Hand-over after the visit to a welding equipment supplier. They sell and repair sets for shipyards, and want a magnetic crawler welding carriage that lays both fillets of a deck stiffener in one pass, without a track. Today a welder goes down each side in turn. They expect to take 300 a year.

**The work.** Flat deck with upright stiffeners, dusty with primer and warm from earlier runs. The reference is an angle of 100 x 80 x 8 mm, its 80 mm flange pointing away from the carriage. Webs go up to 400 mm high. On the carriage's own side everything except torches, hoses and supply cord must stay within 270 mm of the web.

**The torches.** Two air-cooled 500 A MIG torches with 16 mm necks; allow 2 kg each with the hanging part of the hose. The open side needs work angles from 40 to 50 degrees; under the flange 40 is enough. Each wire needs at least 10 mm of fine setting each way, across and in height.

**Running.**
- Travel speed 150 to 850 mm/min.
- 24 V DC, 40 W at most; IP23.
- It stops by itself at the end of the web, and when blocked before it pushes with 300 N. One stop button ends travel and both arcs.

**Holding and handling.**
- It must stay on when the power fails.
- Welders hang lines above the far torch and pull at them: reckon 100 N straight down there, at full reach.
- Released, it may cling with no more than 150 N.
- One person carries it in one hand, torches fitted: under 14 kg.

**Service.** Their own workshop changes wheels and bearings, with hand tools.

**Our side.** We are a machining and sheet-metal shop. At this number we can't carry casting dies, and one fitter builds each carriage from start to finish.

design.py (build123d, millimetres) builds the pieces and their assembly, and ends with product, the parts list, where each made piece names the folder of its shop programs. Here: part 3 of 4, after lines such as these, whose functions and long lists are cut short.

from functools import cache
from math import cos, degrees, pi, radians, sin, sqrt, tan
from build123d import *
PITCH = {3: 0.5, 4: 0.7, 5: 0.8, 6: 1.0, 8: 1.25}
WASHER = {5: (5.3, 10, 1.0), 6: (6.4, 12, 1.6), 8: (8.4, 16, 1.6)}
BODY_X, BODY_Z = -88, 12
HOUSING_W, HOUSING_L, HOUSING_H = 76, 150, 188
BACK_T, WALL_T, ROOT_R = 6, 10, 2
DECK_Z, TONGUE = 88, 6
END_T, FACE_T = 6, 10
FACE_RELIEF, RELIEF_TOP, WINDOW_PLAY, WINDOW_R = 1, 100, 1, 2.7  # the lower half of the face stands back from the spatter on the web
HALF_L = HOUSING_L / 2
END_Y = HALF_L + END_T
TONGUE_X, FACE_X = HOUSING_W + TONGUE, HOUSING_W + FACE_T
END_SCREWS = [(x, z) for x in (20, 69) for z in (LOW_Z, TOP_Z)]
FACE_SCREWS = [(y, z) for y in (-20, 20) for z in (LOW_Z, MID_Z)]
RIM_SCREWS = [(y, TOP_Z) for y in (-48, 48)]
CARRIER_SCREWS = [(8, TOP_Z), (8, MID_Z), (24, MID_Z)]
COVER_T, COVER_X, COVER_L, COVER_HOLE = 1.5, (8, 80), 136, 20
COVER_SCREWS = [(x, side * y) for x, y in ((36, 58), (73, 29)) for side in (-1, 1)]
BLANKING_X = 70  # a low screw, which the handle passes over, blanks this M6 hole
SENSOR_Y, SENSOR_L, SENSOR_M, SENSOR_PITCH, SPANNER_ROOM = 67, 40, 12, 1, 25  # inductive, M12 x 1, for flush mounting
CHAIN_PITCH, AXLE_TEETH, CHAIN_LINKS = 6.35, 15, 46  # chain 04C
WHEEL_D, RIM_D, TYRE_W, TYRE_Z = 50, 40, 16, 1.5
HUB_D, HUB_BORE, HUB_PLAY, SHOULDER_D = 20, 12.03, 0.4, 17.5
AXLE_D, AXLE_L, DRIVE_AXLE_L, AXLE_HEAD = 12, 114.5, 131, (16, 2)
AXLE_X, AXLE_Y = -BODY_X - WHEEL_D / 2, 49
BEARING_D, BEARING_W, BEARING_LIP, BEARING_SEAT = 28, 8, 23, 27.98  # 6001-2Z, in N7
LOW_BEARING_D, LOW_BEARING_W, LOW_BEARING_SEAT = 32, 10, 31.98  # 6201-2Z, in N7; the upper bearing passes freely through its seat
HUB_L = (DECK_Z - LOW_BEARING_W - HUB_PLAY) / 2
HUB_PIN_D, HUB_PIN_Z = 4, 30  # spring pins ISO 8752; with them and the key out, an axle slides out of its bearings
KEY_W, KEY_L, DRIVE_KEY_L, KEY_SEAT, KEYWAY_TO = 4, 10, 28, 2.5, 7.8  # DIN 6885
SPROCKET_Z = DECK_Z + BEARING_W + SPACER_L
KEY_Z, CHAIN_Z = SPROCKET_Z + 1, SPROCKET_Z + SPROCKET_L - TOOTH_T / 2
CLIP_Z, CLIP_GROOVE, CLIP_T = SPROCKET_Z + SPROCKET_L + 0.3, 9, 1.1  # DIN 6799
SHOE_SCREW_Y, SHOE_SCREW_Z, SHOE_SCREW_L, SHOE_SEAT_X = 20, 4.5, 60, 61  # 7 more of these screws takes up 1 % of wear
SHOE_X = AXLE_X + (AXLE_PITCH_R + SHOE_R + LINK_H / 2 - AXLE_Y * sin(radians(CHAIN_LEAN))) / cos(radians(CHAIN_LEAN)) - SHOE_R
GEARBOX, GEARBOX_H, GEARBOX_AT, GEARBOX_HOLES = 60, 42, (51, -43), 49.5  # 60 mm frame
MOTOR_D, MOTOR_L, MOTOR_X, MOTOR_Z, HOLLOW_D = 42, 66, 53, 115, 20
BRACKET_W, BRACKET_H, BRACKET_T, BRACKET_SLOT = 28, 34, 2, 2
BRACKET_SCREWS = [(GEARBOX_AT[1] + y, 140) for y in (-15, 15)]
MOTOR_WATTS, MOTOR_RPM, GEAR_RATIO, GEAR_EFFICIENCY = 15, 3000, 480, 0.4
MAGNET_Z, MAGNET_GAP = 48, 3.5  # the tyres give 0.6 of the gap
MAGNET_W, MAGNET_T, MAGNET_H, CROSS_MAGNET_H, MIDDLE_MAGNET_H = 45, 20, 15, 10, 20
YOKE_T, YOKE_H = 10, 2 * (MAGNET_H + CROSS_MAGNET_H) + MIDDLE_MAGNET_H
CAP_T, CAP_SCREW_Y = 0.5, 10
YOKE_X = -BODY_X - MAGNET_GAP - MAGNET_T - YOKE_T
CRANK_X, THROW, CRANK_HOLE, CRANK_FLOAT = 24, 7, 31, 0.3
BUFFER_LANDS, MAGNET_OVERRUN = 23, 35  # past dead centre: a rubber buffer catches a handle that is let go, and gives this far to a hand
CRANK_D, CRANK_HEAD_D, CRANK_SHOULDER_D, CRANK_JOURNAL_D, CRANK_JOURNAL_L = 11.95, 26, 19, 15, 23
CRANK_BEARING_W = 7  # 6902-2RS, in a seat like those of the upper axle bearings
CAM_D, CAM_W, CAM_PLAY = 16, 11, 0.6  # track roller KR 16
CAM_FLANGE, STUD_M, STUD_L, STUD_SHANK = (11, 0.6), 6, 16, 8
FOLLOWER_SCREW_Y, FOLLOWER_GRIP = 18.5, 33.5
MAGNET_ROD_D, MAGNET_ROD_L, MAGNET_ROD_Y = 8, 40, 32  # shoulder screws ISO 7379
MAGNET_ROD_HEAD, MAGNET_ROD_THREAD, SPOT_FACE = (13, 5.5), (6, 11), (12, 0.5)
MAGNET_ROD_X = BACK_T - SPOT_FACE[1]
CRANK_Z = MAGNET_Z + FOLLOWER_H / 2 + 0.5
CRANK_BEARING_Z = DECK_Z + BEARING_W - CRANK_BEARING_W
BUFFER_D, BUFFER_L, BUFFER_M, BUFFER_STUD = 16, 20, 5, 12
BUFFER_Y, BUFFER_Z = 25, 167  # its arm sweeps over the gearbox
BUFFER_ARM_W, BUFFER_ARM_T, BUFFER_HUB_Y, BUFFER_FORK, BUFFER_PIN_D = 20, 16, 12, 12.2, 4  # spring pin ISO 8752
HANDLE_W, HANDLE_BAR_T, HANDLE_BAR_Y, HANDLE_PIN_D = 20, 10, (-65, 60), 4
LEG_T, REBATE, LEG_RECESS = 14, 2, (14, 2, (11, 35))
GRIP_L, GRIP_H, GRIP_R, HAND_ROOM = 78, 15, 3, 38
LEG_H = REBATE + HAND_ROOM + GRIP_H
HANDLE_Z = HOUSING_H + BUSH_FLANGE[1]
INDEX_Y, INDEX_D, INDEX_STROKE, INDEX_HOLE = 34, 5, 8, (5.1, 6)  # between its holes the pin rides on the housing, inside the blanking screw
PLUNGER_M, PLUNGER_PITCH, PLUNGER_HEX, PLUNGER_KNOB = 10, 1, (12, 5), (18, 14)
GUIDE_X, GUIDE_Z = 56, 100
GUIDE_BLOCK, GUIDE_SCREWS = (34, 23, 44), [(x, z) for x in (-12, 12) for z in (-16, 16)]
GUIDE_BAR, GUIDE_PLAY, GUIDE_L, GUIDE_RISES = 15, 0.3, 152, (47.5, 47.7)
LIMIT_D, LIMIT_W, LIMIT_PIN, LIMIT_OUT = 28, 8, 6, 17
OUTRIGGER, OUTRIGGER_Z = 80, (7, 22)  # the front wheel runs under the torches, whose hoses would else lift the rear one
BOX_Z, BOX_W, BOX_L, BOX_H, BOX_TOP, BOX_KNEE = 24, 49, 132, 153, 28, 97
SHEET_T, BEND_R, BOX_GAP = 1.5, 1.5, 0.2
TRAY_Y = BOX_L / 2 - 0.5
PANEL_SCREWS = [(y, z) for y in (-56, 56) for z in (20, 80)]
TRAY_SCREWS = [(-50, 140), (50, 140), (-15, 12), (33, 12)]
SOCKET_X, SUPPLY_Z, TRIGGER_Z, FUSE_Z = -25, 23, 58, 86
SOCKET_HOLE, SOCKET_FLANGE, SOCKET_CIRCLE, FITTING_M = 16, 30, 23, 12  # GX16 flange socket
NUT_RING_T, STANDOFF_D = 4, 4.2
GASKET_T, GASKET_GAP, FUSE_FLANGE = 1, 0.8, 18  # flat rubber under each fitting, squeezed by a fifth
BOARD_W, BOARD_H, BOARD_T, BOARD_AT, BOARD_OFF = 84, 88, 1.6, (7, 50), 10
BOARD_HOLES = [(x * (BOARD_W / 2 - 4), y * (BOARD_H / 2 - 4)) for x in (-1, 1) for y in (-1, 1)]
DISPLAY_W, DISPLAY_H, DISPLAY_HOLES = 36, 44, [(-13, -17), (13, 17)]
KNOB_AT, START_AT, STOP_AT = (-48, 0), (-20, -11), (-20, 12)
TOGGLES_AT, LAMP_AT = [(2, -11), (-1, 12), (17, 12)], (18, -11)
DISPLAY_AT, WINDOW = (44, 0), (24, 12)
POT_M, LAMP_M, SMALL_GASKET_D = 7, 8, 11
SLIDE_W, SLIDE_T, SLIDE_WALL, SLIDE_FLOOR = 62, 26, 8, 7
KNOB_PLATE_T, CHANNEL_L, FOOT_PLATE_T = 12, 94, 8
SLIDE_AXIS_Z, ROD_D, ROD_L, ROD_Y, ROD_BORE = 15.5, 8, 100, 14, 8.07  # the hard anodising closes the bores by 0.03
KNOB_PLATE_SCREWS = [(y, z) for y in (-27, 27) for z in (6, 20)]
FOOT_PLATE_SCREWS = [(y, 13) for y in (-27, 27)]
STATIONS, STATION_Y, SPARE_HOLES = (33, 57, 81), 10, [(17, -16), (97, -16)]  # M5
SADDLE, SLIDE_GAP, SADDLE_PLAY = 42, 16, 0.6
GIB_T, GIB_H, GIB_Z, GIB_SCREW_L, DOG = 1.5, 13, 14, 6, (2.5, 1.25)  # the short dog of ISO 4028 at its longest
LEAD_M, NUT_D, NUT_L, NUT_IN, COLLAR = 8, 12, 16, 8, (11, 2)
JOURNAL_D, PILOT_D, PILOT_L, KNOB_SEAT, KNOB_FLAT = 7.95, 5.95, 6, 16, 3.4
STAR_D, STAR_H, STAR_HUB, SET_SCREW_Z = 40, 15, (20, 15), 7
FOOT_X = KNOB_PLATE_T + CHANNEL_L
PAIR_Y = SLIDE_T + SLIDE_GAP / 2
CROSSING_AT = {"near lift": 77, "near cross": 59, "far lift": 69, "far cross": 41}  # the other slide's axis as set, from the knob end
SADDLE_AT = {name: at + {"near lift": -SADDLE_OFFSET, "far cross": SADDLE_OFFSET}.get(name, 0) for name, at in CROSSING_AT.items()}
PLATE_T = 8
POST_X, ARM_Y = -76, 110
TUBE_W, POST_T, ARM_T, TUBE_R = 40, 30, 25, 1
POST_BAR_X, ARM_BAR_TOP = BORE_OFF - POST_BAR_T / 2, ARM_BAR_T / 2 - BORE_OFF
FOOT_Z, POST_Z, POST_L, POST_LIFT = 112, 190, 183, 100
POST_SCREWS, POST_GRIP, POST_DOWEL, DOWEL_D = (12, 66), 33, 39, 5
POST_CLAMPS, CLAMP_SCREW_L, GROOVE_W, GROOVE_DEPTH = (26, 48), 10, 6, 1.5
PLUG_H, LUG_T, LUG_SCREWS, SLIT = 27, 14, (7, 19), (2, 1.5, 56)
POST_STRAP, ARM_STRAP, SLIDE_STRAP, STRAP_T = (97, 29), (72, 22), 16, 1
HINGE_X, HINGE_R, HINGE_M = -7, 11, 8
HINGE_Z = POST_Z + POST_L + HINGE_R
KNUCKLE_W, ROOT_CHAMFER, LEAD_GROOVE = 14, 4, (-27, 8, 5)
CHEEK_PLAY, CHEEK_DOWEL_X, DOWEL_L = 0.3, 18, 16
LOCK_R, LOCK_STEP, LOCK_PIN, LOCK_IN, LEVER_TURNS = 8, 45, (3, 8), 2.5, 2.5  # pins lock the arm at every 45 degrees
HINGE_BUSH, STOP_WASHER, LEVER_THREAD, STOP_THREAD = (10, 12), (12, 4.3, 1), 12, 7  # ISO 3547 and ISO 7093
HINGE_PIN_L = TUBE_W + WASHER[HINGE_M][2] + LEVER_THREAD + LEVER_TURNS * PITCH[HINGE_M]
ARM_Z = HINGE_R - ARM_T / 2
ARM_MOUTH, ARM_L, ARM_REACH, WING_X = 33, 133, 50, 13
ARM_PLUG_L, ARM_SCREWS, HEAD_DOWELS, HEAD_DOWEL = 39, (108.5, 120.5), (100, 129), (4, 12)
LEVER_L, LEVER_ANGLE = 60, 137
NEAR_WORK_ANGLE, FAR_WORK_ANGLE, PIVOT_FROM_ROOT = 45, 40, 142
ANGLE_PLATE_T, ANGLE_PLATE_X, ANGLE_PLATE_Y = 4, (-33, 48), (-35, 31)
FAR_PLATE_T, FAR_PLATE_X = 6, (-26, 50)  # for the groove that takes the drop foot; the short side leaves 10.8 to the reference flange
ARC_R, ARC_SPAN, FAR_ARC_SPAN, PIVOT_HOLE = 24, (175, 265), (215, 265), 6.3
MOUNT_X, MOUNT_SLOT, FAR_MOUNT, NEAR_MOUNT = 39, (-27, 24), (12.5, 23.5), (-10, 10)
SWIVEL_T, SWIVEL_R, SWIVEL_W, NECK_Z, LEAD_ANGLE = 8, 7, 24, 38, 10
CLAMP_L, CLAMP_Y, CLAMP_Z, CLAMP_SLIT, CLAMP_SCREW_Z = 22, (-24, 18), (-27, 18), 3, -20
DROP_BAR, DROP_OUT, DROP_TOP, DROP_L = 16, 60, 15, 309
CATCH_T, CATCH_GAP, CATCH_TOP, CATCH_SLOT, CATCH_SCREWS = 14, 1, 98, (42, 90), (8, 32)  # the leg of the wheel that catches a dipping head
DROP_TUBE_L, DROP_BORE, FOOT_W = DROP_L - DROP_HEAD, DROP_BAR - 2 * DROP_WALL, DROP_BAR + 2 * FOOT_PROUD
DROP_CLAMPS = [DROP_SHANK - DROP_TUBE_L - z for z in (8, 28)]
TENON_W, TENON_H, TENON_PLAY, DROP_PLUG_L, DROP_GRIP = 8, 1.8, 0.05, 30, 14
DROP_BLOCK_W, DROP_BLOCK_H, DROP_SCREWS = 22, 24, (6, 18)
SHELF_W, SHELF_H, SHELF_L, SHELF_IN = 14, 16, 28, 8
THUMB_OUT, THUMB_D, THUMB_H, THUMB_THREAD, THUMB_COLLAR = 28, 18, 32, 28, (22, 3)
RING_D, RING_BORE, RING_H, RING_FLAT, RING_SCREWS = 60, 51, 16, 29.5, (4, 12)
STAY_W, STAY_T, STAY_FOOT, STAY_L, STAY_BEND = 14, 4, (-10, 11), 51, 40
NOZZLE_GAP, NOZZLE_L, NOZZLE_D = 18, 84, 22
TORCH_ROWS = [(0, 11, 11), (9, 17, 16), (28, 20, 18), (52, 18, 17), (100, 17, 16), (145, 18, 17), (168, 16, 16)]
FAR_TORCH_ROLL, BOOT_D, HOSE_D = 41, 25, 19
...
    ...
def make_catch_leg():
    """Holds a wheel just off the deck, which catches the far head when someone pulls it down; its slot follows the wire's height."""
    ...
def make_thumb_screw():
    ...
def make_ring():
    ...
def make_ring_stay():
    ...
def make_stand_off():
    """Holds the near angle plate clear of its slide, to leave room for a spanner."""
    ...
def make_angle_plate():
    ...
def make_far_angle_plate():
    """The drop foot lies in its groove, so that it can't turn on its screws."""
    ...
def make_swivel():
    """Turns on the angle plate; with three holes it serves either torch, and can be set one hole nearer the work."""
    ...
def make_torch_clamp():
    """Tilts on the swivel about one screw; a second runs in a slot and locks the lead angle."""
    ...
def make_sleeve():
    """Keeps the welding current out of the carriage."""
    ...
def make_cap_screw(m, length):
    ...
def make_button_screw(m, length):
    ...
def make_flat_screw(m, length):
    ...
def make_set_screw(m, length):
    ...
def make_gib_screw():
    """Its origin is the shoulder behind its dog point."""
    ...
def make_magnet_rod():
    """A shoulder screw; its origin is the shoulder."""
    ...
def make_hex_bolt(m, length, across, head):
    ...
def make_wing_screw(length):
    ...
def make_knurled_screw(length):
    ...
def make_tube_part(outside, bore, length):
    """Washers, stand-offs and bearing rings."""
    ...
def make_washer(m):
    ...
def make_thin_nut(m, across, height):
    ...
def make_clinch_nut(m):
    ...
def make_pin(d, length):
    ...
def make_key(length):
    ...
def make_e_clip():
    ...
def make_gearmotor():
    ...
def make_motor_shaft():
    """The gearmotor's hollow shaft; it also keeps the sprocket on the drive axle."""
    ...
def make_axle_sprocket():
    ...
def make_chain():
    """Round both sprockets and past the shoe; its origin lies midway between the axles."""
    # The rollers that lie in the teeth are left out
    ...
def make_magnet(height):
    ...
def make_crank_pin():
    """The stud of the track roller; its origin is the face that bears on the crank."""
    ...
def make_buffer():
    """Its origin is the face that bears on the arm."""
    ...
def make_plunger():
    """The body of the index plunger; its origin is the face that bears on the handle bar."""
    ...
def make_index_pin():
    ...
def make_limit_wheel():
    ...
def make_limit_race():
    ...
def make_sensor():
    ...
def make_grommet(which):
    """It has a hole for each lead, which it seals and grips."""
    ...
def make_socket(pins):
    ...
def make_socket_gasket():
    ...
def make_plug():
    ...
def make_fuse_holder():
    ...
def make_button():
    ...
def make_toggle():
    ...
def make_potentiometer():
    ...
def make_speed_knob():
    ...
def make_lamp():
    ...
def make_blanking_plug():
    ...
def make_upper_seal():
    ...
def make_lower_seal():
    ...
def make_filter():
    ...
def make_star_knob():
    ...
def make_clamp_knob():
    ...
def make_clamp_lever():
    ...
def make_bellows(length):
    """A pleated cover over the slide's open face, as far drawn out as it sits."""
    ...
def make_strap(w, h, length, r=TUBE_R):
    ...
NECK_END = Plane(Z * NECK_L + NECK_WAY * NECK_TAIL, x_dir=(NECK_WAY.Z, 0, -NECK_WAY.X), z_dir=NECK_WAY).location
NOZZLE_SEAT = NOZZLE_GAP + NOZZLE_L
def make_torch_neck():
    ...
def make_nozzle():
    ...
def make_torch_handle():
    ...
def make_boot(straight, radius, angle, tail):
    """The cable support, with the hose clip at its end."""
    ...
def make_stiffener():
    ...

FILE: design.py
# ======== Places

def frame(origin, x, z):
    return Plane(origin, x_dir=x, z_dir=z).location


BODY = Pos(BODY_X, 0, BODY_Z)
CONTROL = Pos(BODY_X, 0, BOX_Z)
PANEL = CONTROL * SLOPE.location
MAIN_BOARD = CONTROL * frame((-BOARD_OFF, *BOARD_AT), -Y, -X)
DISPLAY_BOARD = PANEL * Pos(*DISPLAY_AT, -BOARD_OFF - BOARD_T)
FITTINGS = {z: CONTROL * frame((SOCKET_X, -TRAY_Y - GASKET_GAP, z), X, -Y) for z in (SUPPLY_Z, TRIGGER_Z, FUSE_Z)}
AXLE_PLACES = [BODY * Pos(x, y, 0) for x, y in AXLES]
WHEELS = [axle * Pos(0, 0, HUBS_MEET) * Rot(turn, 0, 0) * Pos(0, 0, -HUB_L) for axle in AXLE_PLACES for turn in (0, 180)]
BEARINGS = [axle * Pos(0, 0, DECK_Z) for axle in AXLE_PLACES]
GEARMOTOR = BODY * Pos(*GEARBOX_AT, MOTOR_Z)
SENSORS = [BODY * frame((FACE_X - FACE_RELIEF, y, MAGNET_Z), Z, X) for y in about(2 * SENSOR_Y)]
YOKE = BODY * Pos(YOKE_X, 0, MAGNET_Z)
CRANK = BODY * Pos(CRANK_X, 0, CRANK_Z)
HANDLE = BODY * Pos(CRANK_X, 0, HANDLE_Z)
CRANK_BEARING = BODY * Pos(CRANK_X, 0, CRANK_BEARING_Z)
CAM = CRANK * Pos(THROW, 0, 0)
BUFFER_ARM = BODY * Pos(CRANK_X, 0, BUFFER_Z) * Rot(0, 0, -BUFFER_LANDS)
PLUNGER = HANDLE * Pos(0, INDEX_Y, HANDLE_BAR_T)
LEG = HANDLE * Pos(0, HANDLE_BAR_Y[0], HANDLE_BAR_T - REBATE)
GRIP = LEG * frame((0, LEG_T - REBATE, LEG_H - GRIP_H / 2), X, Y)
ENDS = [Pos(BODY_X + GUIDE_X, 0, 0) * Rot(0, 0, turn) * Pos(0, END_Y, 0) for turn in (180, 0)]
GUIDES = [end * Pos(0, 0, BODY_Z + GUIDE_Z) for end in ENDS]
GUIDE_OUT = LIMIT_D / 2 + GUIDE_L - (BODY_Z + GUIDE_Z - GUIDE_BLOCK[2] / 2)
LIMITS = [end * Pos(0, out, LIMIT_D / 2) for end, out in zip(ENDS, (LIMIT_OUT, OUTRIGGER))]
PAIRS = [Pos(NEAR_SADDLE), Pos(FAR_SADDLE) * Rot(0, 0, 180)]
SADDLES = [PAIRS[0], PAIRS[1] * frame((0, 0, 0), Z, X)]
NUTS = [SADDLES[k] * aimed(mouth + way * NUT_IN, way) for k, order in ((0, 1), (1, -1)) for mouth, way in NUT_MOUTHS[::order]]
SLIDES = {
    "near lift": PAIRS[0] * frame((0, -PAIR_Y, CROSSING_AT["near lift"]), -Z, Y),
    "near cross": PAIRS[0] * frame((-CROSSING_AT["near cross"], PAIR_Y, 0), X, -Y),
    "far lift": PAIRS[1] * frame((0, -PAIR_Y, CROSSING_AT["far lift"]), -Z, Y),
    "far cross": PAIRS[1] * frame((-CROSSING_AT["far cross"], PAIR_Y, 0), X, -Y)}
GIBS = [slide * frame((0, SADDLE / 2, GIB_Z), X, Y) for slide in SLIDES.values()]
SCREW_AXES = {name: slide * frame((0, 0, SLIDE_AXIS_Z), Z, X) for name, slide in SLIDES.items()}
STAR_KNOBS = [axis * Rot(180, 0, 0) for axis in SCREW_AXES.values()]
BELLOWS = [(name, start, end - start) for name, at in SADDLE_AT.items() for start, end in ((KNOB_PLATE_T, at - SADDLE / 2), (at + SADDLE / 2, FOOT_X))]
BELLOWS_NAMES = dict(zip(sorted({length for *_, length in BELLOWS}), ("Short bellows", "Long bellows", "Open bellows")))
POST_FOOT = Pos(POST_X, ARM_Y, FOOT_Z)
POST = Pos(POST_X, ARM_Y, POST_Z)
POST_TOP = POST * Pos(0, 0, POST_L)
HINGE = Pos(HINGE_X, ARM_Y, HINGE_Z)
CHEEK = HINGE * Pos(0, KNUCKLE_W / 2, 0)
HINGE_PIN = HINGE * frame((0, -TUBE_W / 2, 0), X, Y)
ARM = Pos(ARM_ORIGIN)
ARM_END = ARM * Pos(ARM_L, 0, 0)
DROP = Pos(FAR_BACK)
DROP_BAR_TOP = DROP * Pos(DROP_X, DROP_BAR / 2 - DROP_OUT, DROP_TOP)
CATCH = DROP_BAR_TOP * Pos(0, -(FOOT_W + CATCH_T) / 2, LIMIT_D / 2 + CATCH_GAP - DROP_BAR_TOP.position.Z)
STAY = DROP * Pos(STATIONS[1] - SPARE_HOLES[1][0], 0, SPARE_HOLES[1][1])

RING = STAY * frame(STAY_SEAT + STAY_UP * RING_FLAT, X, STAY_WAY)
PIVOTS, AIMS = [NEAR_PIVOT, FAR_PIVOT], [NEAR_AIM, FAR_AIM]
ANGLE_PLATES = [frame(NEAR_PIVOT - Y * ANGLE_PLATE_T, -X, Y), frame(FAR_PIVOT, X, -Y)]
SWIVELS = [frame(NEAR_PIVOT, NEAR_AIM, Y), frame(FAR_PIVOT, -FAR_AIM, Y)]
CLAMPS = [swivel * Pos(0, 0, NECK_Z) for swivel in SWIVELS]
MOUNTS = [pivot + Vector(side * MOUNT_X, 0, z) for pivot, side, heights in zip(PIVOTS, (-1, 1), (NEAR_MOUNT, FAR_MOUNT)) for z in heights]
PIVOT_BOLTS = [pivot - Y * plate - aim * r for pivot, aim, plate in zip(PIVOTS, AIMS, (ANGLE_PLATE_T, FAR_PLATE_T)) for r in (0, ARC_R)]
UPS = [Y.cross(NEAR_AIM), FAR_AIM.cross(Y)]
TORCHES = [frame(pivot + Y * NECK_Z - aim * PIVOT_FROM_ROOT, up, aim) * Rot(0, 0, roll) for pivot, aim, up, roll in zip(PIVOTS, AIMS, UPS, (0, -FAR_TORCH_ROLL))]
TORCH_HANDLES = [torch * NECK_END * Rot(0, 0, turn) for torch, turn in zip(TORCHES, (90, 28))]
BOOTS = [handle * Pos(0, 0, TORCH_ROWS[-1][0]) * Rot(0, 0, turn) for handle, turn in zip(TORCH_HANDLES, (115, 180))]


if __name__ == "__main__":
    housing, hub, tyre, sprocket, magnet_rod = make_housing(), make_wheel_hub(), make_tyre(), make_axle_sprocket(), make_magnet_rod()
    channel, knob_plate, foot_plate, saddle, lead_screw, lead_nut = make_slide_channel(), make_knob_plate(), make_foot_plate(), make_saddle(), make_lead_screw(), make_lead_nut()
    guide_block, gib, swivel, clamp, sleeve = make_guide_block(), make_gib(), make_swivel(), make_torch_clamp(), make_sleeve()
    star_knob, clamp_knob, neck, nozzle, torch_handle, toggle, button = make_star_knob(), make_clamp_knob(), make_torch_neck(), make_nozzle(), make_torch_handle(), make_toggle(), make_button()
    short_spacer, sensor, near_bolt, far_bolt = make_short_spacer(), make_sensor(), make_hex_bolt(6, 12, 10, 4), make_hex_bolt(6, 16, 10, 4)
    limit_wheel, limit_race, nut_ring, standoff = make_limit_wheel(), make_limit_race(), make_nut_ring(), make_tube_part(STANDOFF_D, 3, BOARD_OFF)
    socket_gasket, gib_screw = make_socket_gasket(), make_gib_screw()
    bellows = lambda name: [SLIDES[slide] * Pos(start, 0, 0) * make_bellows(length) for slide, start, length in BELLOWS if BELLOWS_NAMES[length] == name]
    assembly = Compound(children=[
        BODY * housing,  # Housing-1
        BODY * Pos(0, -HALF_L, 0) * make_rear_plate(),  # Rear plate-1
        BODY * Pos(0, HALF_L, 0) * make_front_plate(),  # Front plate-1
        BODY * Pos(HOUSING_W, 0, 0) * make_face_plate(),  # Face plate-1
        BODY * Pos(0, 0, -COVER_T) * make_bearing_cover(),  # Bearing cover-1
        *[BODY * aimed((x, side * (END_Y - 4), z), side * Y) * make_cap_screw(4, 8) for side in (-1, 1) for x, z in END_SCREWS],  # End screw
        *[BODY * aimed((FACE_X - FACE_RELIEF, y, z), X) * make_flat_screw(3, 10) for y, z in FACE_SCREWS],  # Face screw
        *[BODY * aimed((FACE_X, y, z), X) * make_flat_screw(3, 16) for y, z in RIM_SCREWS],  # Rim screw
        *[BODY * aimed((x, y, -COVER_T), -Z) * make_button_screw(4, 8) for x, y in COVER_SCREWS],  # Cover screw
        BODY * Pos(BLANKING_X, 0, HOUSING_H) * make_button_screw(6, 10),  # Blanking screw-1
        *[place * sensor for place in SENSORS],  # End sensor
        *[place * Pos(0, 0, TONGUE + FACE_RELIEF - FACE_T - 4) * make_thin_nut(SENSOR_M, 17, 4) for place in SENSORS],  # Sensor nut

        AXLE_PLACES[0] * make_drive_axle(),  # Drive axle-1
        AXLE_PLACES[1] * make_axle(),  # Axle-1
        *[place * hub for place in WHEELS],  # Wheel hub
        *[place * Pos(0, 0, TYRE_Z) * tyre for place in WHEELS],  # Tyre
        *[place * make_tube_part(17.1, AXLE_D, BEARING_W) for place in BEARINGS],  # Inner ring
        *[place * make_tube_part(BEARING_D, 17.7, BEARING_W) for place in BEARINGS],  # Outer ring
        *[place * make_tube_part(18.4, AXLE_D, LOW_BEARING_W) for place in AXLE_PLACES],  # Lower inner ring
        *[place * make_tube_part(LOW_BEARING_D, 19, LOW_BEARING_W) for place in AXLE_PLACES],  # Lower outer ring
        *[place * aimed((-HUB_D / 2, 0, z), X) * make_tube_part(HUB_PIN_D, 2.4, HUB_D) for place in AXLE_PLACES for z in AXLE_PINS],  # Wheel pin
        AXLE_PLACES[0] * Pos(AXLE_D / 2 - KEY_SEAT, 0, KEY_Z) * make_key(DRIVE_KEY_L),  # Drive key-1
        AXLE_PLACES[1] * Pos(AXLE_D / 2 - KEY_SEAT, 0, KEY_Z) * make_key(KEY_L),  # Sprocket key-1
        *[place * Pos(0, 0, DECK_Z + BEARING_W) * short_spacer for place in AXLE_PLACES],  # Short spacer
        *[place * Pos(0, 0, SPROCKET_Z) * sprocket for place in AXLE_PLACES],  # Axle sprocket
        AXLE_PLACES[1] * Pos(0, 0, CLIP_Z) * Rot(0, 0, 180) * make_e_clip(),  # Axle clip-1
        BODY * Pos(AXLE_X, 0, CHAIN_Z) * make_chain(),  # Axle chain-1
        BODY * Pos(SHOE_X, 0, DECK_Z + WALL_T) * make_chain_shoe(),  # Chain shoe-1
        *[BODY * aimed((SHOE_SEAT_X, y, z), X) * make_cap_screw(4, SHOE_SCREW_L) for y, z in SHOE_SCREWS],  # Shoe screw
        BODY * Pos(BACK_T, GEARBOX_AT[1], BRACKET_Z) * make_motor_bracket(),  # Motor bracket-1
        GEARMOTOR * make_gearmotor(),  # Gearmotor-1
        AXLE_PLACES[0] * Pos(0, 0, CLIP_Z) * make_motor_shaft(),  # Motor shaft-1
        *[GEARMOTOR * aimed((x, y, -BRACKET_T), -Z) * make_button_screw(4, 10) for x, y in GEARBOX_SCREWS],  # Motor screw
        *[BODY * aimed((BACK_T + BRACKET_T, y, z), X) * make_clinch_nut(4) for y, z in BRACKET_SCREWS],  # Bracket nut
        *[BODY * aimed((4, y, z), -X) * make_cap_screw(4, 8) for y, z in BRACKET_SCREWS],  # Bracket screw

        YOKE * make_yoke(),  # Yoke-1
        *[YOKE * Pos(YOKE_T, 0, z) * make_magnet(MAGNET_H) for z in about(YOKE_H - MAGNET_H)],  # Magnet
        *[YOKE * Pos(YOKE_T, 0, z) * make_magnet(CROSS_MAGNET_H) for z in about(MIDDLE_MAGNET_H + CROSS_MAGNET_H)],  # Cross magnet
        YOKE * Pos(YOKE_T, 0, 0) * make_magnet(MIDDLE_MAGNET_H),  # Middle magnet-1
        YOKE * make_magnet_cap(),  # Magnet cap-1
        *[YOKE * aimed(point, side * Z) * Pos(0, 0, CAP_T) * make_button_screw(3, 5) for point, side in CAP_SCREWS],  # Cap screw
        YOKE * make_follower(),  # Follower-1
        *[YOKE * aimed((-FOLLOWER_GRIP, y, 0), -X) * make_cap_screw(4, 40) for y in about(2 * FOLLOWER_SCREW_Y)],  # Follower screw
        *[BODY * aimed((MAGNET_ROD_X, y, MAGNET_Z), X) * magnet_rod for y in about(2 * MAGNET_ROD_Y)],  # Magnet rod
        CRANK * make_crank_shaft(),  # Crank shaft-1
        CAM * make_crank_pin(),  # Crank pin-1
        CAM * Pos(0, 0, -CAM_FLANGE[1] - CAM_W - 0.05) * make_tube_part(CAM_D, CAM_FLANGE[0] - 1.9, CAM_W),  # Crank roller-1
        CRANK_BEARING * make_tube_part(19.2, CRANK_JOURNAL_D, CRANK_BEARING_W),  # Crank inner ring-1
        CRANK_BEARING * make_tube_part(BEARING_D, 19.8, CRANK_BEARING_W),  # Crank outer ring-1
        BODY * aimed((CRANK_X, 0, HOUSING_H), -Z) * make_crank_bush(),  # Crank bush-1
        BUFFER_ARM * make_buffer_arm(),  # Buffer arm-1
        BUFFER_ARM * aimed((-BUFFER_ARM_W / 2, 0, 0), X) * make_tube_part(BUFFER_PIN_D, 2.4, BUFFER_ARM_W),  # Buffer pin-1
        BUFFER_ARM * aimed((BUFFER_SEAT_X, BUFFER_Y, 0), -X) * make_buffer(),  # Buffer-1
        HANDLE * make_handle_bar(),  # Handle bar-1
        HANDLE * aimed((-HANDLE_W / 2, 0, HANDLE_BAR_T / 2), X) * make_pin(HANDLE_PIN_D, HANDLE_W),  # Handle pin-1
        PLUNGER * make_plunger(),  # Plunger-1
        PLUNGER * make_index_pin(),  # Index pin-1
        LEG * make_handle_leg(),  # Handle leg-1
        LEG * aimed((0, LEG_T / 2, REBATE - HANDLE_BAR_T), -Z) * make_flat_screw(6, 20),  # Leg screw-1
        GRIP * make_grip(),  # Grip-1
        GRIP * aimed((0, 0, REBATE - LEG_T), -Z) * make_flat_screw(6, 25),  # Grip screw-1

        *[place * guide_block for place in GUIDES],  # Guide block
        *[place * aimed((x, GUIDE_BLOCK[1] - 4, z), Y) * make_cap_screw(4, 25) for place in GUIDES for x, z in GUIDE_SCREWS],  # Guide screw
        *[place * frame((0, GUIDE_BAR + 12, 0), (1, 0, -0.3), Y) * make_wing_screw(12) for place in GUIDES],  # Guide wing screw
        LIMITS[0] * make_guide_arm(),  # Guide arm-1
        LIMITS[1] * make_long_guide_arm(),  # Long guide arm-1
        *[place * aimed((0, 0, 0), X) * limit_wheel for place in (*LIMITS, CATCH)],  # Limit wheel
        *[place * aimed((0, 0, 0), X) * limit_race for place in (*LIMITS, CATCH)],  # Limit race
        *[place * aimed((-7, 0, 0), X) * make_pin(LIMIT_PIN, 14) for place in (*LIMITS, CATCH)],  # Limit pin

        CONTROL * make_tray(),  # Tray-1
        CONTROL * make_panel(),  # Panel-1
        CONTROL * make_upper_seal(),  # Upper seal-1
        CONTROL * make_lower_seal(),  # Lower seal-1
        *[CONTROL * aimed((-SHEET_T, y, z), -X) * make_button_screw(4, 8) for y, z in TRAY_SCREWS],  # Tray screw
        *[CONTROL * aimed((TAB_X + SHEET_T, y, z), X) * make_clinch_nut(3) for y, z in PANEL_SCREWS],  # Clinch nut
        *[CONTROL * aimed((-BOX_W, y, z), -X) * make_button_screw(3, 6) for y, z in PANEL_SCREWS],  # Panel screw
        CONTROL * frame((0, *TRAY_GROMMETS[0]), Y, X) * make_grommet(0),  # Upper grommet-1
        CONTROL * frame((0, *TRAY_GROMMETS[1]), Y, X) * make_grommet(1),  # Lower grommet-1
        *[CONTROL * aimed((0, y, z), -X) * standoff for y, z in BOARD_POSTS],  # Board post
        *[PANEL * aimed((*at, 0), -Z) * standoff for at in DISPLAY_POSTS],  # Display post
        MAIN_BOARD * make_main_board(),  # Main board-1
        DISPLAY_BOARD * make_display_board(),  # Display board-1
        *[MAIN_BOARD * Pos(x, y, BOARD_T) * make_button_screw(3, 6) for x, y in BOARD_HOLES],  # Board screw
        *[DISPLAY_BOARD * aimed((x, y, 0), -Z) * make_button_screw(3, 6) for x, y in DISPLAY_HOLES],  # Display screw
        PANEL * Pos(*DISPLAY_AT) * make_filter(),  # Display filter-1
        FITTINGS[SUPPLY_Z] * make_socket(3),  # Supply socket-1
        FITTINGS[TRIGGER_Z] * make_socket(4),  # Trigger socket-1
        *[FITTINGS[z] * Pos(u, v, 2) * make_button_screw(3, 8) for z in (SUPPLY_Z, TRIGGER_Z) for u, v in SOCKET_SCREWS],  # Socket screw
        *[FITTINGS[z] * Pos(0, 0, -GASKET_GAP - SHEET_T - NUT_RING_T) * nut_ring for z in (SUPPLY_Z, TRIGGER_Z)],  # Nut ring
        *[FITTINGS[z] * Pos(0, 0, -GASKET_GAP) * socket_gasket for z in (SUPPLY_Z, TRIGGER_Z)],  # Socket gasket
        FITTINGS[FUSE_Z] * Pos(0, 0, -GASKET_GAP) * make_tube_part(FUSE_FLANGE, FITTING_M, GASKET_T),  # Fuse gasket-1
        FITTINGS[SUPPLY_Z] * make_plug(),  # Supply plug-1
        FITTINGS[FUSE_Z] * make_fuse_holder(),  # Fuse holder-1
        FITTINGS[FUSE_Z] * Pos(0, 0, -GASKET_GAP - SHEET_T - 2.5) * make_thin_nut(FITTING_M, 14, 2.5),  # Fuse nut-1
        PANEL * Pos(*START_AT) * button,  # Start button-1
        PANEL * Pos(*STOP_AT) * button,  # Stop button-1
        *[PANEL * Pos(*at, -SHEET_T - 2.5) * make_thin_nut(FITTING_M, 14, 2.5) for at in (START_AT, STOP_AT)],  # Button nut
        *[PANEL * Pos(*at) * toggle for at in TOGGLES_AT],  # Toggle switch
        *[PANEL * Pos(*at) * make_thin_nut(FITTING_M, 14, 2.5) for at in TOGGLES_AT],  # Toggle nut
        PANEL * Pos(*KNOB_AT) * make_potentiometer(),  # Potentiometer-1
        PANEL * Pos(*KNOB_AT) * make_tube_part(SMALL_GASKET_D, POT_M, GASKET_T),  # Potentiometer gasket-1
        PANEL * Pos(*KNOB_AT, GASKET_GAP) * make_thin_nut(POT_M, 10, 2),  # Potentiometer nut-1
        PANEL * Pos(*KNOB_AT) * make_speed_knob(),  # Speed knob-1
        PANEL * Pos(*LAMP_AT) * make_tube_part(SMALL_GASKET_D, LAMP_M, GASKET_T),  # Lamp gasket-1
        PANEL * Pos(*LAMP_AT, GASKET_GAP) * make_lamp(),  # Power lamp-1
        PANEL * Pos(*LAMP_AT, -SHEET_T - 2) * make_thin_nut(LAMP_M, 10, 2),  # Lamp nut-1
        CONTROL * aimed(TRIMMER, -X) * make_blanking_plug(),  # Trimmer plug-1

        *[slide * Pos(KNOB_PLATE_T, 0, 0) * channel for slide in SLIDES.values()],  # Slide channel
        *[slide * Pos(KNOB_PLATE_T, 0, 0) * knob_plate for slide in SLIDES.values()],  # Knob plate
        *[slide * Pos(FOOT_X, 0, 0) * foot_plate for slide in SLIDES.values()],  # Foot plate
        *[slide * aimed((3, y, z), -X) * make_cap_screw(3, 16) for slide in SLIDES.values() for y, z in KNOB_PLATE_SCREWS],  # Knob plate screw
        *[slide * aimed((FOOT_X + FOOT_PLATE_T, y, z), X) * make_cap_screw(3, 16) for slide in SLIDES.values() for y, z in FOOT_PLATE_SCREWS],  # Foot plate screw
        *[axis * Pos(0, y, KNOB_PLATE_T + (CHANNEL_L - ROD_L) / 2) * make_pin(ROD_D, ROD_L) for axis in SCREW_AXES.values() for y in about(2 * ROD_Y)],  # Slide rod
        *[axis * lead_screw for axis in SCREW_AXES.values()],  # Lead screw
        *[place * lead_nut for place in NUTS],  # Lead nut
        *[place * gib for place in GIBS],  # Gib
        *[place * Pos(x, 0, GIB_T) * gib_screw for place in GIBS for x in STATIONS],  # Gib screw
        *[place * star_knob for place in STAR_KNOBS],  # Star knob
        *[place * aimed((KNOB_FLAT + 6, 0, SET_SCREW_Z), X) * make_set_screw(5, 6) for place in STAR_KNOBS],  # Knob screw
        *[place * saddle for place in SADDLES],  # Saddle
        *bellows("Short bellows"),  # Short bellows
        *bellows("Long bellows"),  # Long bellows
        *bellows("Open bellows"),  # Open bellows

        Pos(POST_X, END_Y, FOOT_Z) * make_carrier_plate(),  # Carrier plate-1
        *[BODY * aimed((x, CARRIER_Y - 5, z), Y) * make_cap_screw(5, 20) for x, z in CARRIER_SCREWS],  # Carrier screw
        *[aimed((x, END_Y + 5, z), -Y) * make_cap_screw(5, 10) for x, z in NEAR_LIFT_SCREWS],  # Near lift screw
        POST_FOOT * make_post_bar(),  # Post bar-1
        aimed((POST_X, END_Y, FOOT_Z + POST_DOWEL), Y) * make_pin(DOWEL_D, DOWEL_L),  # Post dowel-1
        *[aimed((POST_X, CARRIER_Y + POST_GRIP, FOOT_Z + z), Y) * make_cap_screw(5, 40) for z in POST_SCREWS],  # Post screw
        POST * make_post_tube(),  # Post tube-1
        *[POST * aimed((POST_BAR_X + GROOVE_DEPTH - CLAMP_SCREW_L, 0, z), -X) * make_knurled_screw(CLAMP_SCREW_L) for z in POST_CLAMPS],  # Post clamp screw
        POST * Pos(0, 0, POST_STRAP[0]) * make_strap(POST_T, TUBE_W, POST_STRAP[1]),  # Post strap-1
        POST_TOP * make_post_plug(),  # Post plug-1
        POST_TOP * Pos(POST_T / 2, 0, 0) * make_post_lug(),  # Post lug-1
        *[POST_TOP * aimed((POST_T / 2 + LUG_T - 5, 0, -z), X) * make_cap_screw(5, 20) for z in LUG_SCREWS],  # Lug screw
        HINGE * make_root_block(),  # Root block-1
        *[HINGE * Pos(x, y, HINGE_R - 5) * make_cap_screw(5, 25) for x, y in ROOT_SCREWS],  # Root screw
        CHEEK * aimed((0, 0, 0), -Y) * make_tube_part(HINGE_BUSH[0], HINGE_M, HINGE_BUSH[1]),  # Hinge bush-1
        HINGE * make_arm_bar(),  # Arm bar-1
        HINGE_PIN * make_hinge_pin(),  # Hinge pin-1
        HINGE * aimed((CHEEK_DOWEL_X, KNUCKLE_W / 2 - CHEEK_PLAY - DOWEL_L / 2, ARM_Z), Y) * make_pin(DOWEL_D, DOWEL_L),  # Cheek dowel-1
        CHEEK * make_hinge_cheek(),  # Hinge cheek-1
        *[CHEEK * aimed((x, -LOCK_IN, z), Y) * make_pin(*LOCK_PIN) for x, z in LOCK_PINS],  # Lock pin
        CHEEK * aimed((0, 0, 0), Y) * make_cheek_spring(),  # Cheek spring-1
        HINGE * aimed((0, TUBE_W / 2, 0), Y) * make_washer(8),  # Lever washer-1
        HINGE * Rot(0, -LEVER_ANGLE, 0) * frame((0, TUBE_W / 2 + WASHER[8][2], 0), X, Y) * make_clamp_lever(),  # Clamp lever-1
        HINGE_PIN * Pos(0, 0, HINGE_PIN_L) * make_tube_part(*STOP_WASHER),  # Stop washer-1
        HINGE_PIN * Pos(0, 0, HINGE_PIN_L + STOP_WASHER[2]) * make_button_screw(4, 8),  # Stop screw-1
        ARM * make_arm_tube(),  # Arm tube-1
        ARM * Pos(WING_X, 0, ARM_BAR_TOP - GROOVE_DEPTH + CLAMP_SCREW_L) * Rot(0, 0, 80) * make_wing_screw(CLAMP_SCREW_L),  # Arm wing screw-1
        ARM * frame((ARM_STRAP[0], 0, 0), Y, X) * make_strap(TUBE_W, ARM_T, ARM_STRAP[1]),  # Arm strap-1
        SLIDES["far lift"] * frame((0.5, 0, SLIDE_T / 2), Y, X) * make_strap(SLIDE_W, SLIDE_T, SLIDE_STRAP, 0),  # Slide strap-1
        ARM_END * make_arm_plug(),  # Arm plug-1
        ARM_END * Pos(0, TUBE_W / 2, 0) * make_head_plate(),  # Head plate-1
        *[ARM * aimed((x, TUBE_W / 2 + 3, 0), Y) * make_cap_screw(5, 16) for x in ARM_SCREWS],  # Head screw
        *[ARM * aimed((x, TUBE_W / 2 + PLATE_T, 0), -Y) * make_pin(*HEAD_DOWEL) for x in HEAD_DOWELS],  # Head dowel
        *[aimed((x, ARM_Y + TUBE_W / 2 + 3, z), Y) * make_cap_screw(5, 10) for x, z in FAR_LIFT_SCREWS],  # Far lift screw

        DROP * make_drop_bracket(),  # Drop bracket-1

        *[DROP * aimed((x, -3, z), -Y) * make_cap_screw(5, 10) for x, z in DROP_PLATE_SCREWS],  # Drop bracket screw
        DROP * Pos(SHELF_X, -PLATE_T, DROP_TOP) * make_drop_block(),  # Drop block-1
        DROP * Pos(SHELF_X, -THUMB_OUT, DROP_TOP) * make_thumb_screw(),  # Thumb screw-1
        DROP_BAR_TOP * make_drop_bar(),  # Drop bar-1
        DROP_BAR_TOP * make_drop_plug(),  # Drop plug-1
        *[DROP_BAR_TOP * aimed((DROP_BAR / 2 + DROP_GRIP, 0, -z), X) * make_cap_screw(5, 25) for z in DROP_SCREWS],  # Drop bar screw
        DROP_BAR_TOP * make_drop_foot(),  # Drop foot-1
        *[DROP_BAR_TOP * aimed((0, DROP_BAR / 2, z), Y) * make_washer(5) for z in DROP_CLAMPS],  # Drop clamp washer
        *[DROP_BAR_TOP * aimed((0, DROP_BAR / 2 + WASHER[5][2], z), Y) * make_cap_screw(5, 12) for z in DROP_CLAMPS],  # Drop clamp screw
        CATCH * make_catch_leg(),  # Catch leg-1
        *[DROP_BAR_TOP * aimed((0, -FOOT_W / 2 - CATCH_T, z - DROP_L), -Y) * make_washer(5) for z in CATCH_SCREWS],  # Catch washer
        *[DROP_BAR_TOP * aimed((0, -FOOT_W / 2 - CATCH_T - WASHER[5][2], z - DROP_L), -Y) * make_cap_screw(5, 25) for z in CATCH_SCREWS],  # Catch screw
        STAY * make_ring_stay(),  # Ring stay-1
        STAY * aimed((0, -STAY_T, 0), -Y) * make_cap_screw(5, 10),  # Stay screw-1
        RING * make_ring(),  # Ring-1
        *[RING * aimed((0, -RING_FLAT - STAY_T, z), -Y) * make_button_screw(3, 8) for z in RING_SCREWS],  # Ring screw
        Pos(NEAR_BACK) * make_stand_off(),  # Stand off-1
        *[aimed(NEAR_BACK + Vector(0, 3, z), Y) * make_cap_screw(5, 10) for z in about(2 * STATION_Y)],  # Stand off screw

        ANGLE_PLATES[0] * make_angle_plate(),  # Angle plate-1
        ANGLE_PLATES[1] * make_far_angle_plate(),  # Far angle plate-1
        *[aimed(point, Y) * make_washer(5) for point in MOUNTS],  # Mount washer
        *[aimed(point + Y, Y) * make_cap_screw(5, 12) for point in MOUNTS],  # Mount screw
        *[place * swivel for place in SWIVELS],  # Swivel
        *[aimed(point, -Y) * make_washer(6) for point in PIVOT_BOLTS],  # Swivel washer
        *[aimed(point - Y * WASHER[6][2], -Y) * near_bolt for point in PIVOT_BOLTS[:2]],  # Swivel bolt
        *[aimed(point - Y * WASHER[6][2], -Y) * far_bolt for point in PIVOT_BOLTS[2:]],  # Far swivel bolt
        *[place * clamp for place in CLAMPS],  # Torch clamp
        *[place * aimed((0, CLAMP_Y[0] - SWIVEL_T, z), -Y) * make_washer(6) for place in CLAMPS for z in (0, CLAMP_SCREW_Z)],  # Tilt washer
        *[place * aimed((0, CLAMP_Y[0] - SWIVEL_T - WASHER[6][2], z), -Y) * make_cap_screw(6, 20) for place in CLAMPS for z in (0, CLAMP_SCREW_Z)],  # Tilt screw
        CLAMPS[0] * aimed((0, CLAMP_Y[1], CLAMP_SCREW_Z), Y) * clamp_knob,  # Clamp knob-1
        CLAMPS[1] * aimed((0, CLAMP_Y[1], CLAMP_SCREW_Z), Y) * make_cap_screw(6, 30),  # Far clamp screw-1
        *[frame(place.position + aim * CLAMP_L / 2, -Y, aim) * sleeve for place, aim in zip(CLAMPS, AIMS)],  # Sleeve
        *[place * neck for place in TORCHES],  # Torch neck
        *[place * Pos(0, 0, NOZZLE_GAP) * nozzle for place in TORCHES],  # Nozzle
        *[place * torch_handle for place in TORCH_HANDLES],  # Torch handle
        BOOTS[0] * make_boot(*NEAR_BOOT),  # Near boot-1
        BOOTS[1] * make_boot(*FAR_BOOT),  # Far boot-1
        make_stiffener(),  # Stiffener-1
    ])

    def made(name, material, finish):
        return {name: {"folder": name.lower().replace(" ", "_"), "material": material, "finish": finish}}

    def thread(male, d, pitch, start, end):
        return {"male": male, "d": d, "pitch": pitch, "from": list(start), "to": list(end)}

    def unit(name, material, finish, grams, *threads, **more):
        return {"bought": name, "material": material, "finish": finish, "grams": grams, **({"threads": list(threads)} if threads else {}), **more}

    def standard(name, finish="blackened steel"):
        return {"bought": name, "finish": finish}

    def of(name, first, last=None):
        return [f"{name}-{k}" for k in range(first, (last or first) + 1)]

    def put(copies, way, travel, **more):
        return {"put": [copies] if isinstance(copies, str) else copies, "from": list(way), "travel": travel, **more}

    def joint(name, kind, on, moves, at, axis, **more):
        return {"name": name, "type": kind, "on": on, "moves": moves, "at": list(at), "axis": list(axis), **more}

    def point(place, *at):
        return (place * Pos(*at)).position

    def way(place, *along):
        return point(place, *along) - place.position

    def end(place, *at, body="carriage"):
        """Where a lead leaves a part, along the z of its place."""
        return body, point(place, *at), way(place, 0, 0, 1)

    def via(*at, heading=None, body="carriage"):
        return body, Vector(*at), heading

    def cable(d, finish, *through):
        """It runs out of its first point and into its last."""
        ways = [through[0][2], *[b[2] or c[1] - a[1] for a, b, c in zip(through, through[1:], through[2:])], -Vector(through[-1][2])]
        return {"d": d, "finish": finish, "through": [[body, list(at), list(Vector(w).normalized())] for (body, at, _), w in zip(through, ways)]}

    ALLOY, PROFILE, STEEL, BLACK = "aluminium 6061-T6", "aluminium 6063-T6", "mild steel S235", "#17181b paint"
    GEARMOTOR_UNIT = f"right-angle geared DC motor 24 V {MOTOR_WATTS} W {MOTOR_RPM} rpm {GEAR_RATIO}:1 for 15 N m, hollow shaft 12 with keyway, Hall encoder"
    TORCH_UNIT, LIMIT_UNIT, BELLOWS_UNIT = "MIG torch 500 A, air-cooled", "steel track roller on a ball bearing 6 x 28 x 8", "pleated way cover 45 mm, coated glass cloth"
    PLUNGER_UNIT, SEAL_UNIT = "index plunger M10 x 1, pin 5, stroke 8, spring 6 to 18 N", "self-adhesive EPDM foam strip 6 x 4.5"
    CAM_UNIT = "sealed needle track roller KR 16 with stud M6"
    PANEL_NUT = unit("panel nut M12 x 0.75", "brass C360", "nickel", 1, thread(False, FITTING_M, 0.75, (0, 0, 0), (0, 0, 2.5)))
    BUTTON_THREAD = thread(True, FITTING_M, 0.75, (0, 0, 0), (0, 0, -11))
    pieces = {}
    for name in ("Rear plate", "Front plate", "Face plate", "Wheel hub", "Guide block", "Guide arm", "Long guide arm", "Slide channel", "Knob plate", "Foot plate",
                 "Saddle", "Carrier plate", "Post bar", "Post plug", "Post lug", "Root block", "Arm bar", "Hinge cheek", "Arm plug", "Head plate",
                 "Drop bracket", "Drop block", "Drop plug", "Drop foot", "Ring", "Stand off", "Nut ring", "Buffer arm", "Catch leg"):
        pieces |= made(name, ALLOY, "aluminium")
    for name in ("Housing", "Post tube", "Arm tube", "Drop bar"):
        pieces |= made(name, PROFILE, "aluminium")
    for name in ("Handle bar", "Handle leg", "Angle plate", "Far angle plate", "Swivel", "Torch clamp"):
        pieces |= made(name, ALLOY, "black anodised")
    for name, material, finish in (
            ("Grip", PROFILE, "grey anodised"), ("Panel", "aluminium 5052-H32", "aluminium"), ("Tray", "aluminium 5052-H32", "#1d1e24 paint"),
            ("Bearing cover", "aluminium 5052-H32", "aluminium"), ("Magnet cap", "stainless steel 304", "stainless steel"),
            ("Axle", "steel C45", "blackened steel"), ("Crank shaft", "alloy steel 42CrMo4", "blackened steel"), ("Tyre", "silicone", "black rubber"),
            ("Drive axle", "steel C45", "blackened steel"), ("Hinge pin", "alloy steel 42CrMo4", "blackened steel"),
            ("Short spacer", "free-cutting steel 11SMnPb30", "blackened steel"), ("Chain shoe", "acetal (POM)", "white plastic"),
            ("Motor bracket", "steel DC01", "zinc steel"), ("Yoke", STEEL, "zinc steel"), ("Follower", "aluminium 7075-T6", "grey anodised"), ("Crank bush", "phosphor bronze", "bronze"),
            ("Lead screw", "stainless steel 303", "stainless steel"), ("Lead nut", "brass C360", "brass"), ("Thumb screw", "stainless steel 303", "stainless steel"),
            ("Ring stay", "structural steel S355", BLACK), ("Sleeve", "phenolic laminate", "#5a3a1e plastic"),
            ("Gib", "brass C260", "brass"), ("Cheek spring", "stainless steel 304", "stainless steel"),
            ("Main board", "FR4", "green"), ("Display board", "FR4", "green")):
        pieces |= made(name, material, finish)
    pieces["Lead screw"]["threads"] = [thread(True, LEAD_M, PITCH[LEAD_M], (0, 0, THREAD_Z[0] + 4), (0, 0, THREAD_Z[1]))]
    pieces["Lead nut"]["threads"] = [thread(False, LEAD_M, PITCH[LEAD_M], (0, 0, 0), (0, 0, NUT_L))]
    pieces["Hinge pin"]["threads"] = [thread(True, HINGE_M, PITCH[HINGE_M], (0, 0, HINGE_PIN_L), (0, 0, TUBE_W))]
    pieces["Thumb screw"]["threads"] = [thread(True, 6, PITCH[6], (0, 0, -4), (0, 0, -THUMB_THREAD))]
    pieces["Drop bracket"]["threads"] = [thread(False, 6, PITCH[6], (SHELF_X, -THUMB_OUT, SHELF_TOP), (SHELF_X, -THUMB_OUT, SHELF_TOP - SHELF_H))]
    # Every screw that isn't a setting goes in with medium thread locker.
    for size, finish, names in (
            ("ISO4762 M3x16", "blackened steel", ["Knob plate screw"]), ("ISO4762 M3x16", "stainless steel", ["Foot plate screw"]),
            ("ISO4762 M4x8", "blackened steel", ["End screw", "Bracket screw"]), ("ISO4762 M4x25", "blackened steel", ["Guide screw"]),
            ("ISO4762 M4x40", "blackened steel", ["Follower screw"]), ("ISO4762 M5x10", "blackened steel", ["Stay screw"]),
            ("ISO4762 M5x10", "stainless steel", ["Near lift screw", "Far lift screw", "Drop bracket screw", "Stand off screw"]),
            ("ISO4762 M5x12", "blackened steel", ["Drop clamp screw", "Mount screw"]), ("ISO4762 M5x16", "blackened steel", ["Head screw"]),
            ("ISO4762 M5x20", "blackened steel", ["Carrier screw", "Lug screw"]), ("ISO4762 M5x25", "blackened steel", ["Root screw", "Drop bar screw", "Catch screw"]),
            ("ISO4762 M5x40", "blackened steel", ["Post screw"]),
            ("ISO4762 M6x20", "blackened steel", ["Tilt screw"]), ("ISO4762 M6x30", "blackened steel", ["Far clamp screw"]), ("ISO4017 M6x12", "blackened steel", ["Swivel bolt"]), ("ISO4017 M6x16", "blackened steel", ["Far swivel bolt"]),
            ("ISO7380 M3x5", "stainless steel", ["Cap screw"]), ("ISO7380 M3x6", "stainless steel", ["Panel screw", "Board screw", "Display screw"]),
            ("ISO7380 M3x8", "stainless steel", ["Socket screw", "Ring screw"]),
            ("ISO7380 M4x8", "stainless steel", ["Cover screw", "Tray screw", "Stop screw"]), ("ISO7380 M4x10", "blackened steel", ["Motor screw"]),
            ("ISO7380 M6x10", "blackened steel", ["Blanking screw"]), ("ISO10642 M3x10", "stainless steel", ["Face screw"]),
            ("ISO10642 M3x16", "stainless steel", ["Rim screw"]), ("ISO10642 M6x20", "blackened steel", ["Leg screw"]),
            ("ISO10642 M6x25", "blackened steel", ["Grip screw"]),
            ("ISO4026 M5x6", "blackened steel", ["Knob screw"]),
            ("ISO7089 M5", "blackened steel", ["Drop clamp washer", "Mount washer", "Catch washer"]), ("ISO7089 M6", "blackened steel", ["Swivel washer", "Tilt washer"]),
            ("ISO7089 M8", "zinc steel", ["Lever washer"]), ("ISO2338 3x8", "steel", ["Lock pin"]), ("DIN6799 9", "blackened steel", ["Axle clip"]),
            ("ISO2338 4x12", "steel", ["Head dowel"]), ("ISO2338 4x20", "steel", ["Handle pin"]),
            ("ISO2338 5x16", "steel", ["Post dowel", "Cheek dowel"]), ("ISO2338 6x14", "steel", ["Limit pin"]),
            ("BEARING 6001", "steel", ["Inner ring", "Outer ring"]), ("BEARING 6201", "steel", ["Lower inner ring", "Lower outer ring"]),
            ("BEARING 6902", "steel", ["Crank inner ring", "Crank outer ring"]), ("CLINCH M3", "zinc steel", ["Clinch nut"]), ("CLINCH M4", "zinc steel", ["Bracket nut"]),
            ("STANDOFF M3x10", "zinc steel", ["Board post", "Display post"])):
        pieces |= {name: standard(size, finish) for name in names}
    pieces |= {name: unit(BELLOWS_UNIT, "fabric", "black fabric", 2, flexible=True) for name in BELLOWS_NAMES.values()}
    pieces |= {
        "Gearmotor": unit(GEARMOTOR_UNIT, "aluminium A380", "#2b2d31 paint", 1050, *[thread(False, 4, PITCH[4], (x, y, 0), (x, y, 10)) for x, y in GEARBOX_SCREWS]),
        "Motor shaft": unit(GEARMOTOR_UNIT, "steel C45", "steel", 70),
        "Axle sprocket": unit(f"hardened sprocket 04C, {AXLE_TEETH} teeth, bore 12 with keyway", "steel C45", "blackened steel", 31),
        "Axle chain": unit(f"roller chain 04C, {CHAIN_LINKS} links", "steel C45", "steel", 25),
        "Shoe screw": unit(f"socket head screw ISO 4762 M4 x {SHOE_SCREW_L} with locking patch", "alloy steel 42CrMo4", "blackened steel", 6.6,
                           thread(True, 4, PITCH[4], (0, 0, 20 - SHOE_SCREW_L), (0, 0, -SHOE_SCREW_L))),
        "Wheel pin": unit("spring pin ISO 8752 4 x 20", "spring steel", "blackened steel", 1.3),
        "Sprocket key": unit("parallel key DIN 6885 A 4 x 4 x 10", "steel C45", "steel", 1.1),
        "Drive key": unit("parallel key DIN 6885 A 4 x 4 x 28", "steel C45", "steel", 3.4),
        "Magnet": unit("neodymium block magnet N48SH 45 x 15 x 20, poled through the 20, 150 C", "neodymium", "nickel", 101),
        "Cross magnet": unit("neodymium block magnet N48SH 45 x 20 x 10, poled through the 10, 150 C", "neodymium", "nickel", 68),
        "Middle magnet": unit("neodymium block magnet N48SH 45 x 20 x 20, 150 C", "neodymium", "nickel", 135),
        "Magnet rod": unit("hardened ground shoulder screw ISO 7379 8 x 40, M6", "alloy steel 42CrMo4", "steel", 23,
                           thread(True, MAGNET_ROD_THREAD[0], PITCH[6], (0, 0, 0), (0, 0, -MAGNET_ROD_THREAD[1]))),
        "Crank pin": unit(CAM_UNIT, "bearing steel 100Cr6", "steel", 9, thread(True, STUD_M, PITCH[STUD_M], (0, 0, STUD_SHANK), (0, 0, STUD_L))),
        "Crank roller": unit(CAM_UNIT, "bearing steel 100Cr6", "steel", 10),
        "Buffer": unit("rubber buffer 16 x 20, 70 Shore A, with steel stud M5 x 12", "rubber", "black rubber", 9,
                       thread(True, BUFFER_M, PITCH[BUFFER_M], (0, 0, 0), (0, 0, -BUFFER_STUD))),
        "Buffer pin": unit("spring pin ISO 8752 4 x 20", "spring steel", "blackened steel", 1.3),
        "Plunger": unit(PLUNGER_UNIT, "steel C45", "blackened steel", 8, thread(True, PLUNGER_M, PLUNGER_PITCH, (0, 0, 0), (0, 0, -HANDLE_BAR_T))),
        "Index pin": unit(PLUNGER_UNIT, "steel C45", "black plastic", 8),
        "Gib screw": unit("short dog point set screw ISO 4028 M4 x 6 with locking patch", "alloy steel 42CrMo4", "blackened steel", 0.4,
                          thread(True, 4, PITCH[4], (0, 0, 0), (0, 0, GIB_SCREW_L - DOG[1]))),
        "Upper seal": unit(SEAL_UNIT, "foam", "black foam", 1.2),
        "Lower seal": unit(SEAL_UNIT, "foam", "black foam", 0.9),
        "Slide rod": unit("hardened ground shaft 8 h6 x 100", "hardened shaft steel", "steel", 39),
        "End sensor": unit("inductive sensor M12 x 1, flush, 4 mm, weld-field immune, NPN, 24 V 10 mA", "stainless steel 303", "stainless steel", 20,
                           thread(True, SENSOR_M, SENSOR_PITCH, (0, 0, 0), (0, 0, 6 - SENSOR_L))),
        "Sensor nut": unit("sensor nut M12 x 1, 17 across flats", "brass C360", "nickel", 4, thread(False, SENSOR_M, SENSOR_PITCH, (0, 0, 0), (0, 0, 4))),
        "Limit wheel": unit(LIMIT_UNIT, "bearing steel 100Cr6", "blackened steel", 28),
        "Limit race": unit(LIMIT_UNIT, "bearing steel 100Cr6", "steel", 4),
        "Guide wing screw": unit("wing screw DIN 316 M5 x 12", STEEL, "zinc steel", 7, thread(True, 5, PITCH[5], (0, 0, 0), (0, 0, -12))),
        "Arm wing screw": unit("wing screw DIN 316 M5 x 10", STEEL, "zinc steel", 6, thread(True, 5, PITCH[5], (0, 0, 0), (0, 0, -CLAMP_SCREW_L))),
        "Post clamp screw": unit("knurled thumb screw DIN 653 M5 x 10", STEEL, "blackened steel", 11, thread(True, 5, PITCH[5], (0, 0, 0), (0, 0, -CLAMP_SCREW_L))),
        "Power lamp": unit("panel lamp M8 with green LED, 2 V 5 mA", "brass C360", "green plastic", 4, thread(True, LAMP_M, 0.75, (0, 0, 0), (0, 0, -9))),
        "Lamp nut": unit("panel nut M8 x 0.75", "brass C360", "nickel", 0.6, thread(False, LAMP_M, 0.75, (0, 0, 0), (0, 0, 2))),
        "Trimmer plug": unit("rubber blanking plug 8 x 1.5", "rubber", "black rubber", 0.3),
        "Star knob": unit("star knob 40, brass hub with bore 8 and M5 cross thread", "bakelite", "black plastic", 26, thread(False, 5, PITCH[5], (4, 0, SET_SCREW_Z), (10, 0, SET_SCREW_Z))),
        "Clamp knob": unit("star knob 35 with stud M6 x 30", "bakelite", "black plastic", 22, thread(True, 6, PITCH[6], (0, 0, 0), (0, 0, -30))),
        "Clamp lever": unit("adjustable clamp lever 63, steel insert tapped through M8", "zinc", BLACK, 65, thread(False, HINGE_M, PITCH[HINGE_M], (0, 0, 0), (0, 0, LEVER_THREAD))),
        "Hinge bush": unit("wrapped bronze plain bush ISO 3547 8 x 10 x 12, greased", "phosphor bronze", "bronze", 3),
        "Stop washer": unit("large washer ISO 7093 M4, 12 x 1", "stainless steel 304", "stainless steel", 0.8),
        "Post strap": unit("hook-and-loop hose strap 29 mm", "fabric", "black fabric", 3),
        "Arm strap": unit("hook-and-loop hose strap 22 mm", "fabric", "black fabric", 2),
        "Slide strap": unit("hook-and-loop hose strap 16 mm", "fabric", "black fabric", 2),
        "Upper grommet": unit("slit cable grommet 12 x 1.5, one lead", "rubber", "black rubber", 1),
        "Lower grommet": unit("slit cable grommet 12 x 1.5, two leads", "rubber", "black rubber", 1),
        "Supply socket": unit("aviation flange socket GX16, 3 pins, 7 A", "zinc", "nickel", 16),
        "Trigger socket": unit("aviation flange socket GX16, 4 pins, 5 A", "zinc", "nickel", 16),
        "Socket gasket": unit("flange gasket for GX16, 1 mm", "rubber EPDM", "black rubber", 0.6),
        "Fuse gasket": unit("sealing washer 12 x 18 x 1", "rubber EPDM", "black rubber", 0.2),
        "Lamp gasket": unit("sealing washer 8 x 11 x 1", "rubber EPDM", "black rubber", 0.1),
        "Potentiometer gasket": unit("sealing washer 7 x 11 x 1", "rubber EPDM", "black rubber", 0.1),
        "Supply plug": unit("aviation plug GX16, 3 pins, 7 A", "zinc", "nickel", 20),
        "Fuse holder": unit("panel fuse holder 5 x 20 with fuse T 2.5 A", "bakelite", "#55585c plastic", 7, thread(True, FITTING_M, 0.75, (0, 0, 0), (0, 0, -10))),
        "Start button": unit("sealed push button M12, normally open, 24 V 2 A", "PA6", "#2a5bd7 plastic", 6, BUTTON_THREAD),
        "Stop button": unit("sealed push button M12, normally closed, 24 V 3 A", "PA6", "#a01818 plastic", 6, BUTTON_THREAD),
        "Toggle switch": unit("sealed toggle switch M12, 24 V 3 A", "PA6", "chrome", 14, thread(True, FITTING_M, 0.75, (0, 0, -SHEET_T), (0, 0, 9 - SHEET_T))),
        "Fuse nut": PANEL_NUT, "Button nut": PANEL_NUT, "Toggle nut": PANEL_NUT,
        "Potentiometer": unit("potentiometer 10 kOhm, 16 mm, knurled shaft", "zinc", "zinc steel", 8, thread(True, POT_M, 0.75, (0, 0, -SHEET_T), (0, 0, 5))),
        "Potentiometer nut": unit("panel nut M7 x 0.75", "brass C360", "nickel", 1, thread(False, POT_M, 0.75, (0, 0, 0), (0, 0, 2))),
        "Speed knob": unit("fluted instrument knob 26, for a knurled 6 mm shaft", "ABS", "black plastic", 7),
        "Display filter": unit("red display filter 30 x 18 x 1, self-adhesive", "PC", "#5a0c0c plastic", 1),
        "Torch neck": unit(TORCH_UNIT, "copper", "#25272b plastic", 260, thread(True, 14, 1, (0, 0, NOZZLE_SEAT), (0, 0, NOZZLE_SEAT - 14))),
        "Torch handle": unit(TORCH_UNIT, "PA6-GF30", "#8e2f36 plastic", 380),
        "Near boot": unit(TORCH_UNIT, "rubber", "#2a2826 rubber", 90),
        "Far boot": unit(TORCH_UNIT, "rubber", "#2a2826 rubber", 190),
        "Nozzle": unit("insulated gas nozzle, 500 A", "copper", "copper", 85, thread(False, 14, 1, (0, 0, NOZZLE_L), (0, 0, NOZZLE_L - 13))),
        "Stiffener": {"bought": "steel angle 100 x 80 x 8, the work", "material": STEEL, "finish": "#9b9a93 paint", "prop": True},
    }

    # ---- Slides: lift first, then cross; each pair shares a saddle
    SIDES, BODY_ENDS, GUIDE_ARMS = ("near", "far"), ("rear", "front"), ("Guide arm-1", "Long guide arm-1")
    AXLE_COPIES, ARC_PLATES, ARC_BOLTS = ("Drive axle-1", "Axle-1"), ("Angle plate-1", "Far angle plate-1"), (of("Swivel bolt", 1, 2), of("Far swivel bolt", 1, 2))
    CLAMP_CLOSERS = ("Clamp knob-1", "Far clamp screw-1")
    covers = {name: [] for name in SLIDES}
    for k, (slide, _, length) in enumerate(BELLOWS):
        covers[slide].append(f"{BELLOWS_NAMES[length]}-{[b[2] for b in BELLOWS[:k + 1]].count(length)}")

    def slide_case(k):
        return [*of("Slide channel", k), *of("Knob plate", k), *of("Foot plate", k), *of("Knob plate screw", 4 * k - 3, 4 * k),
                *of("Foot plate screw", 2 * k - 1, 2 * k), *of("Slide rod", 2 * k - 1, 2 * k), *of("Gib", k), *of("Gib screw", 3 * k - 2, 3 * k),
                *covers[list(SLIDES)[k - 1]]]
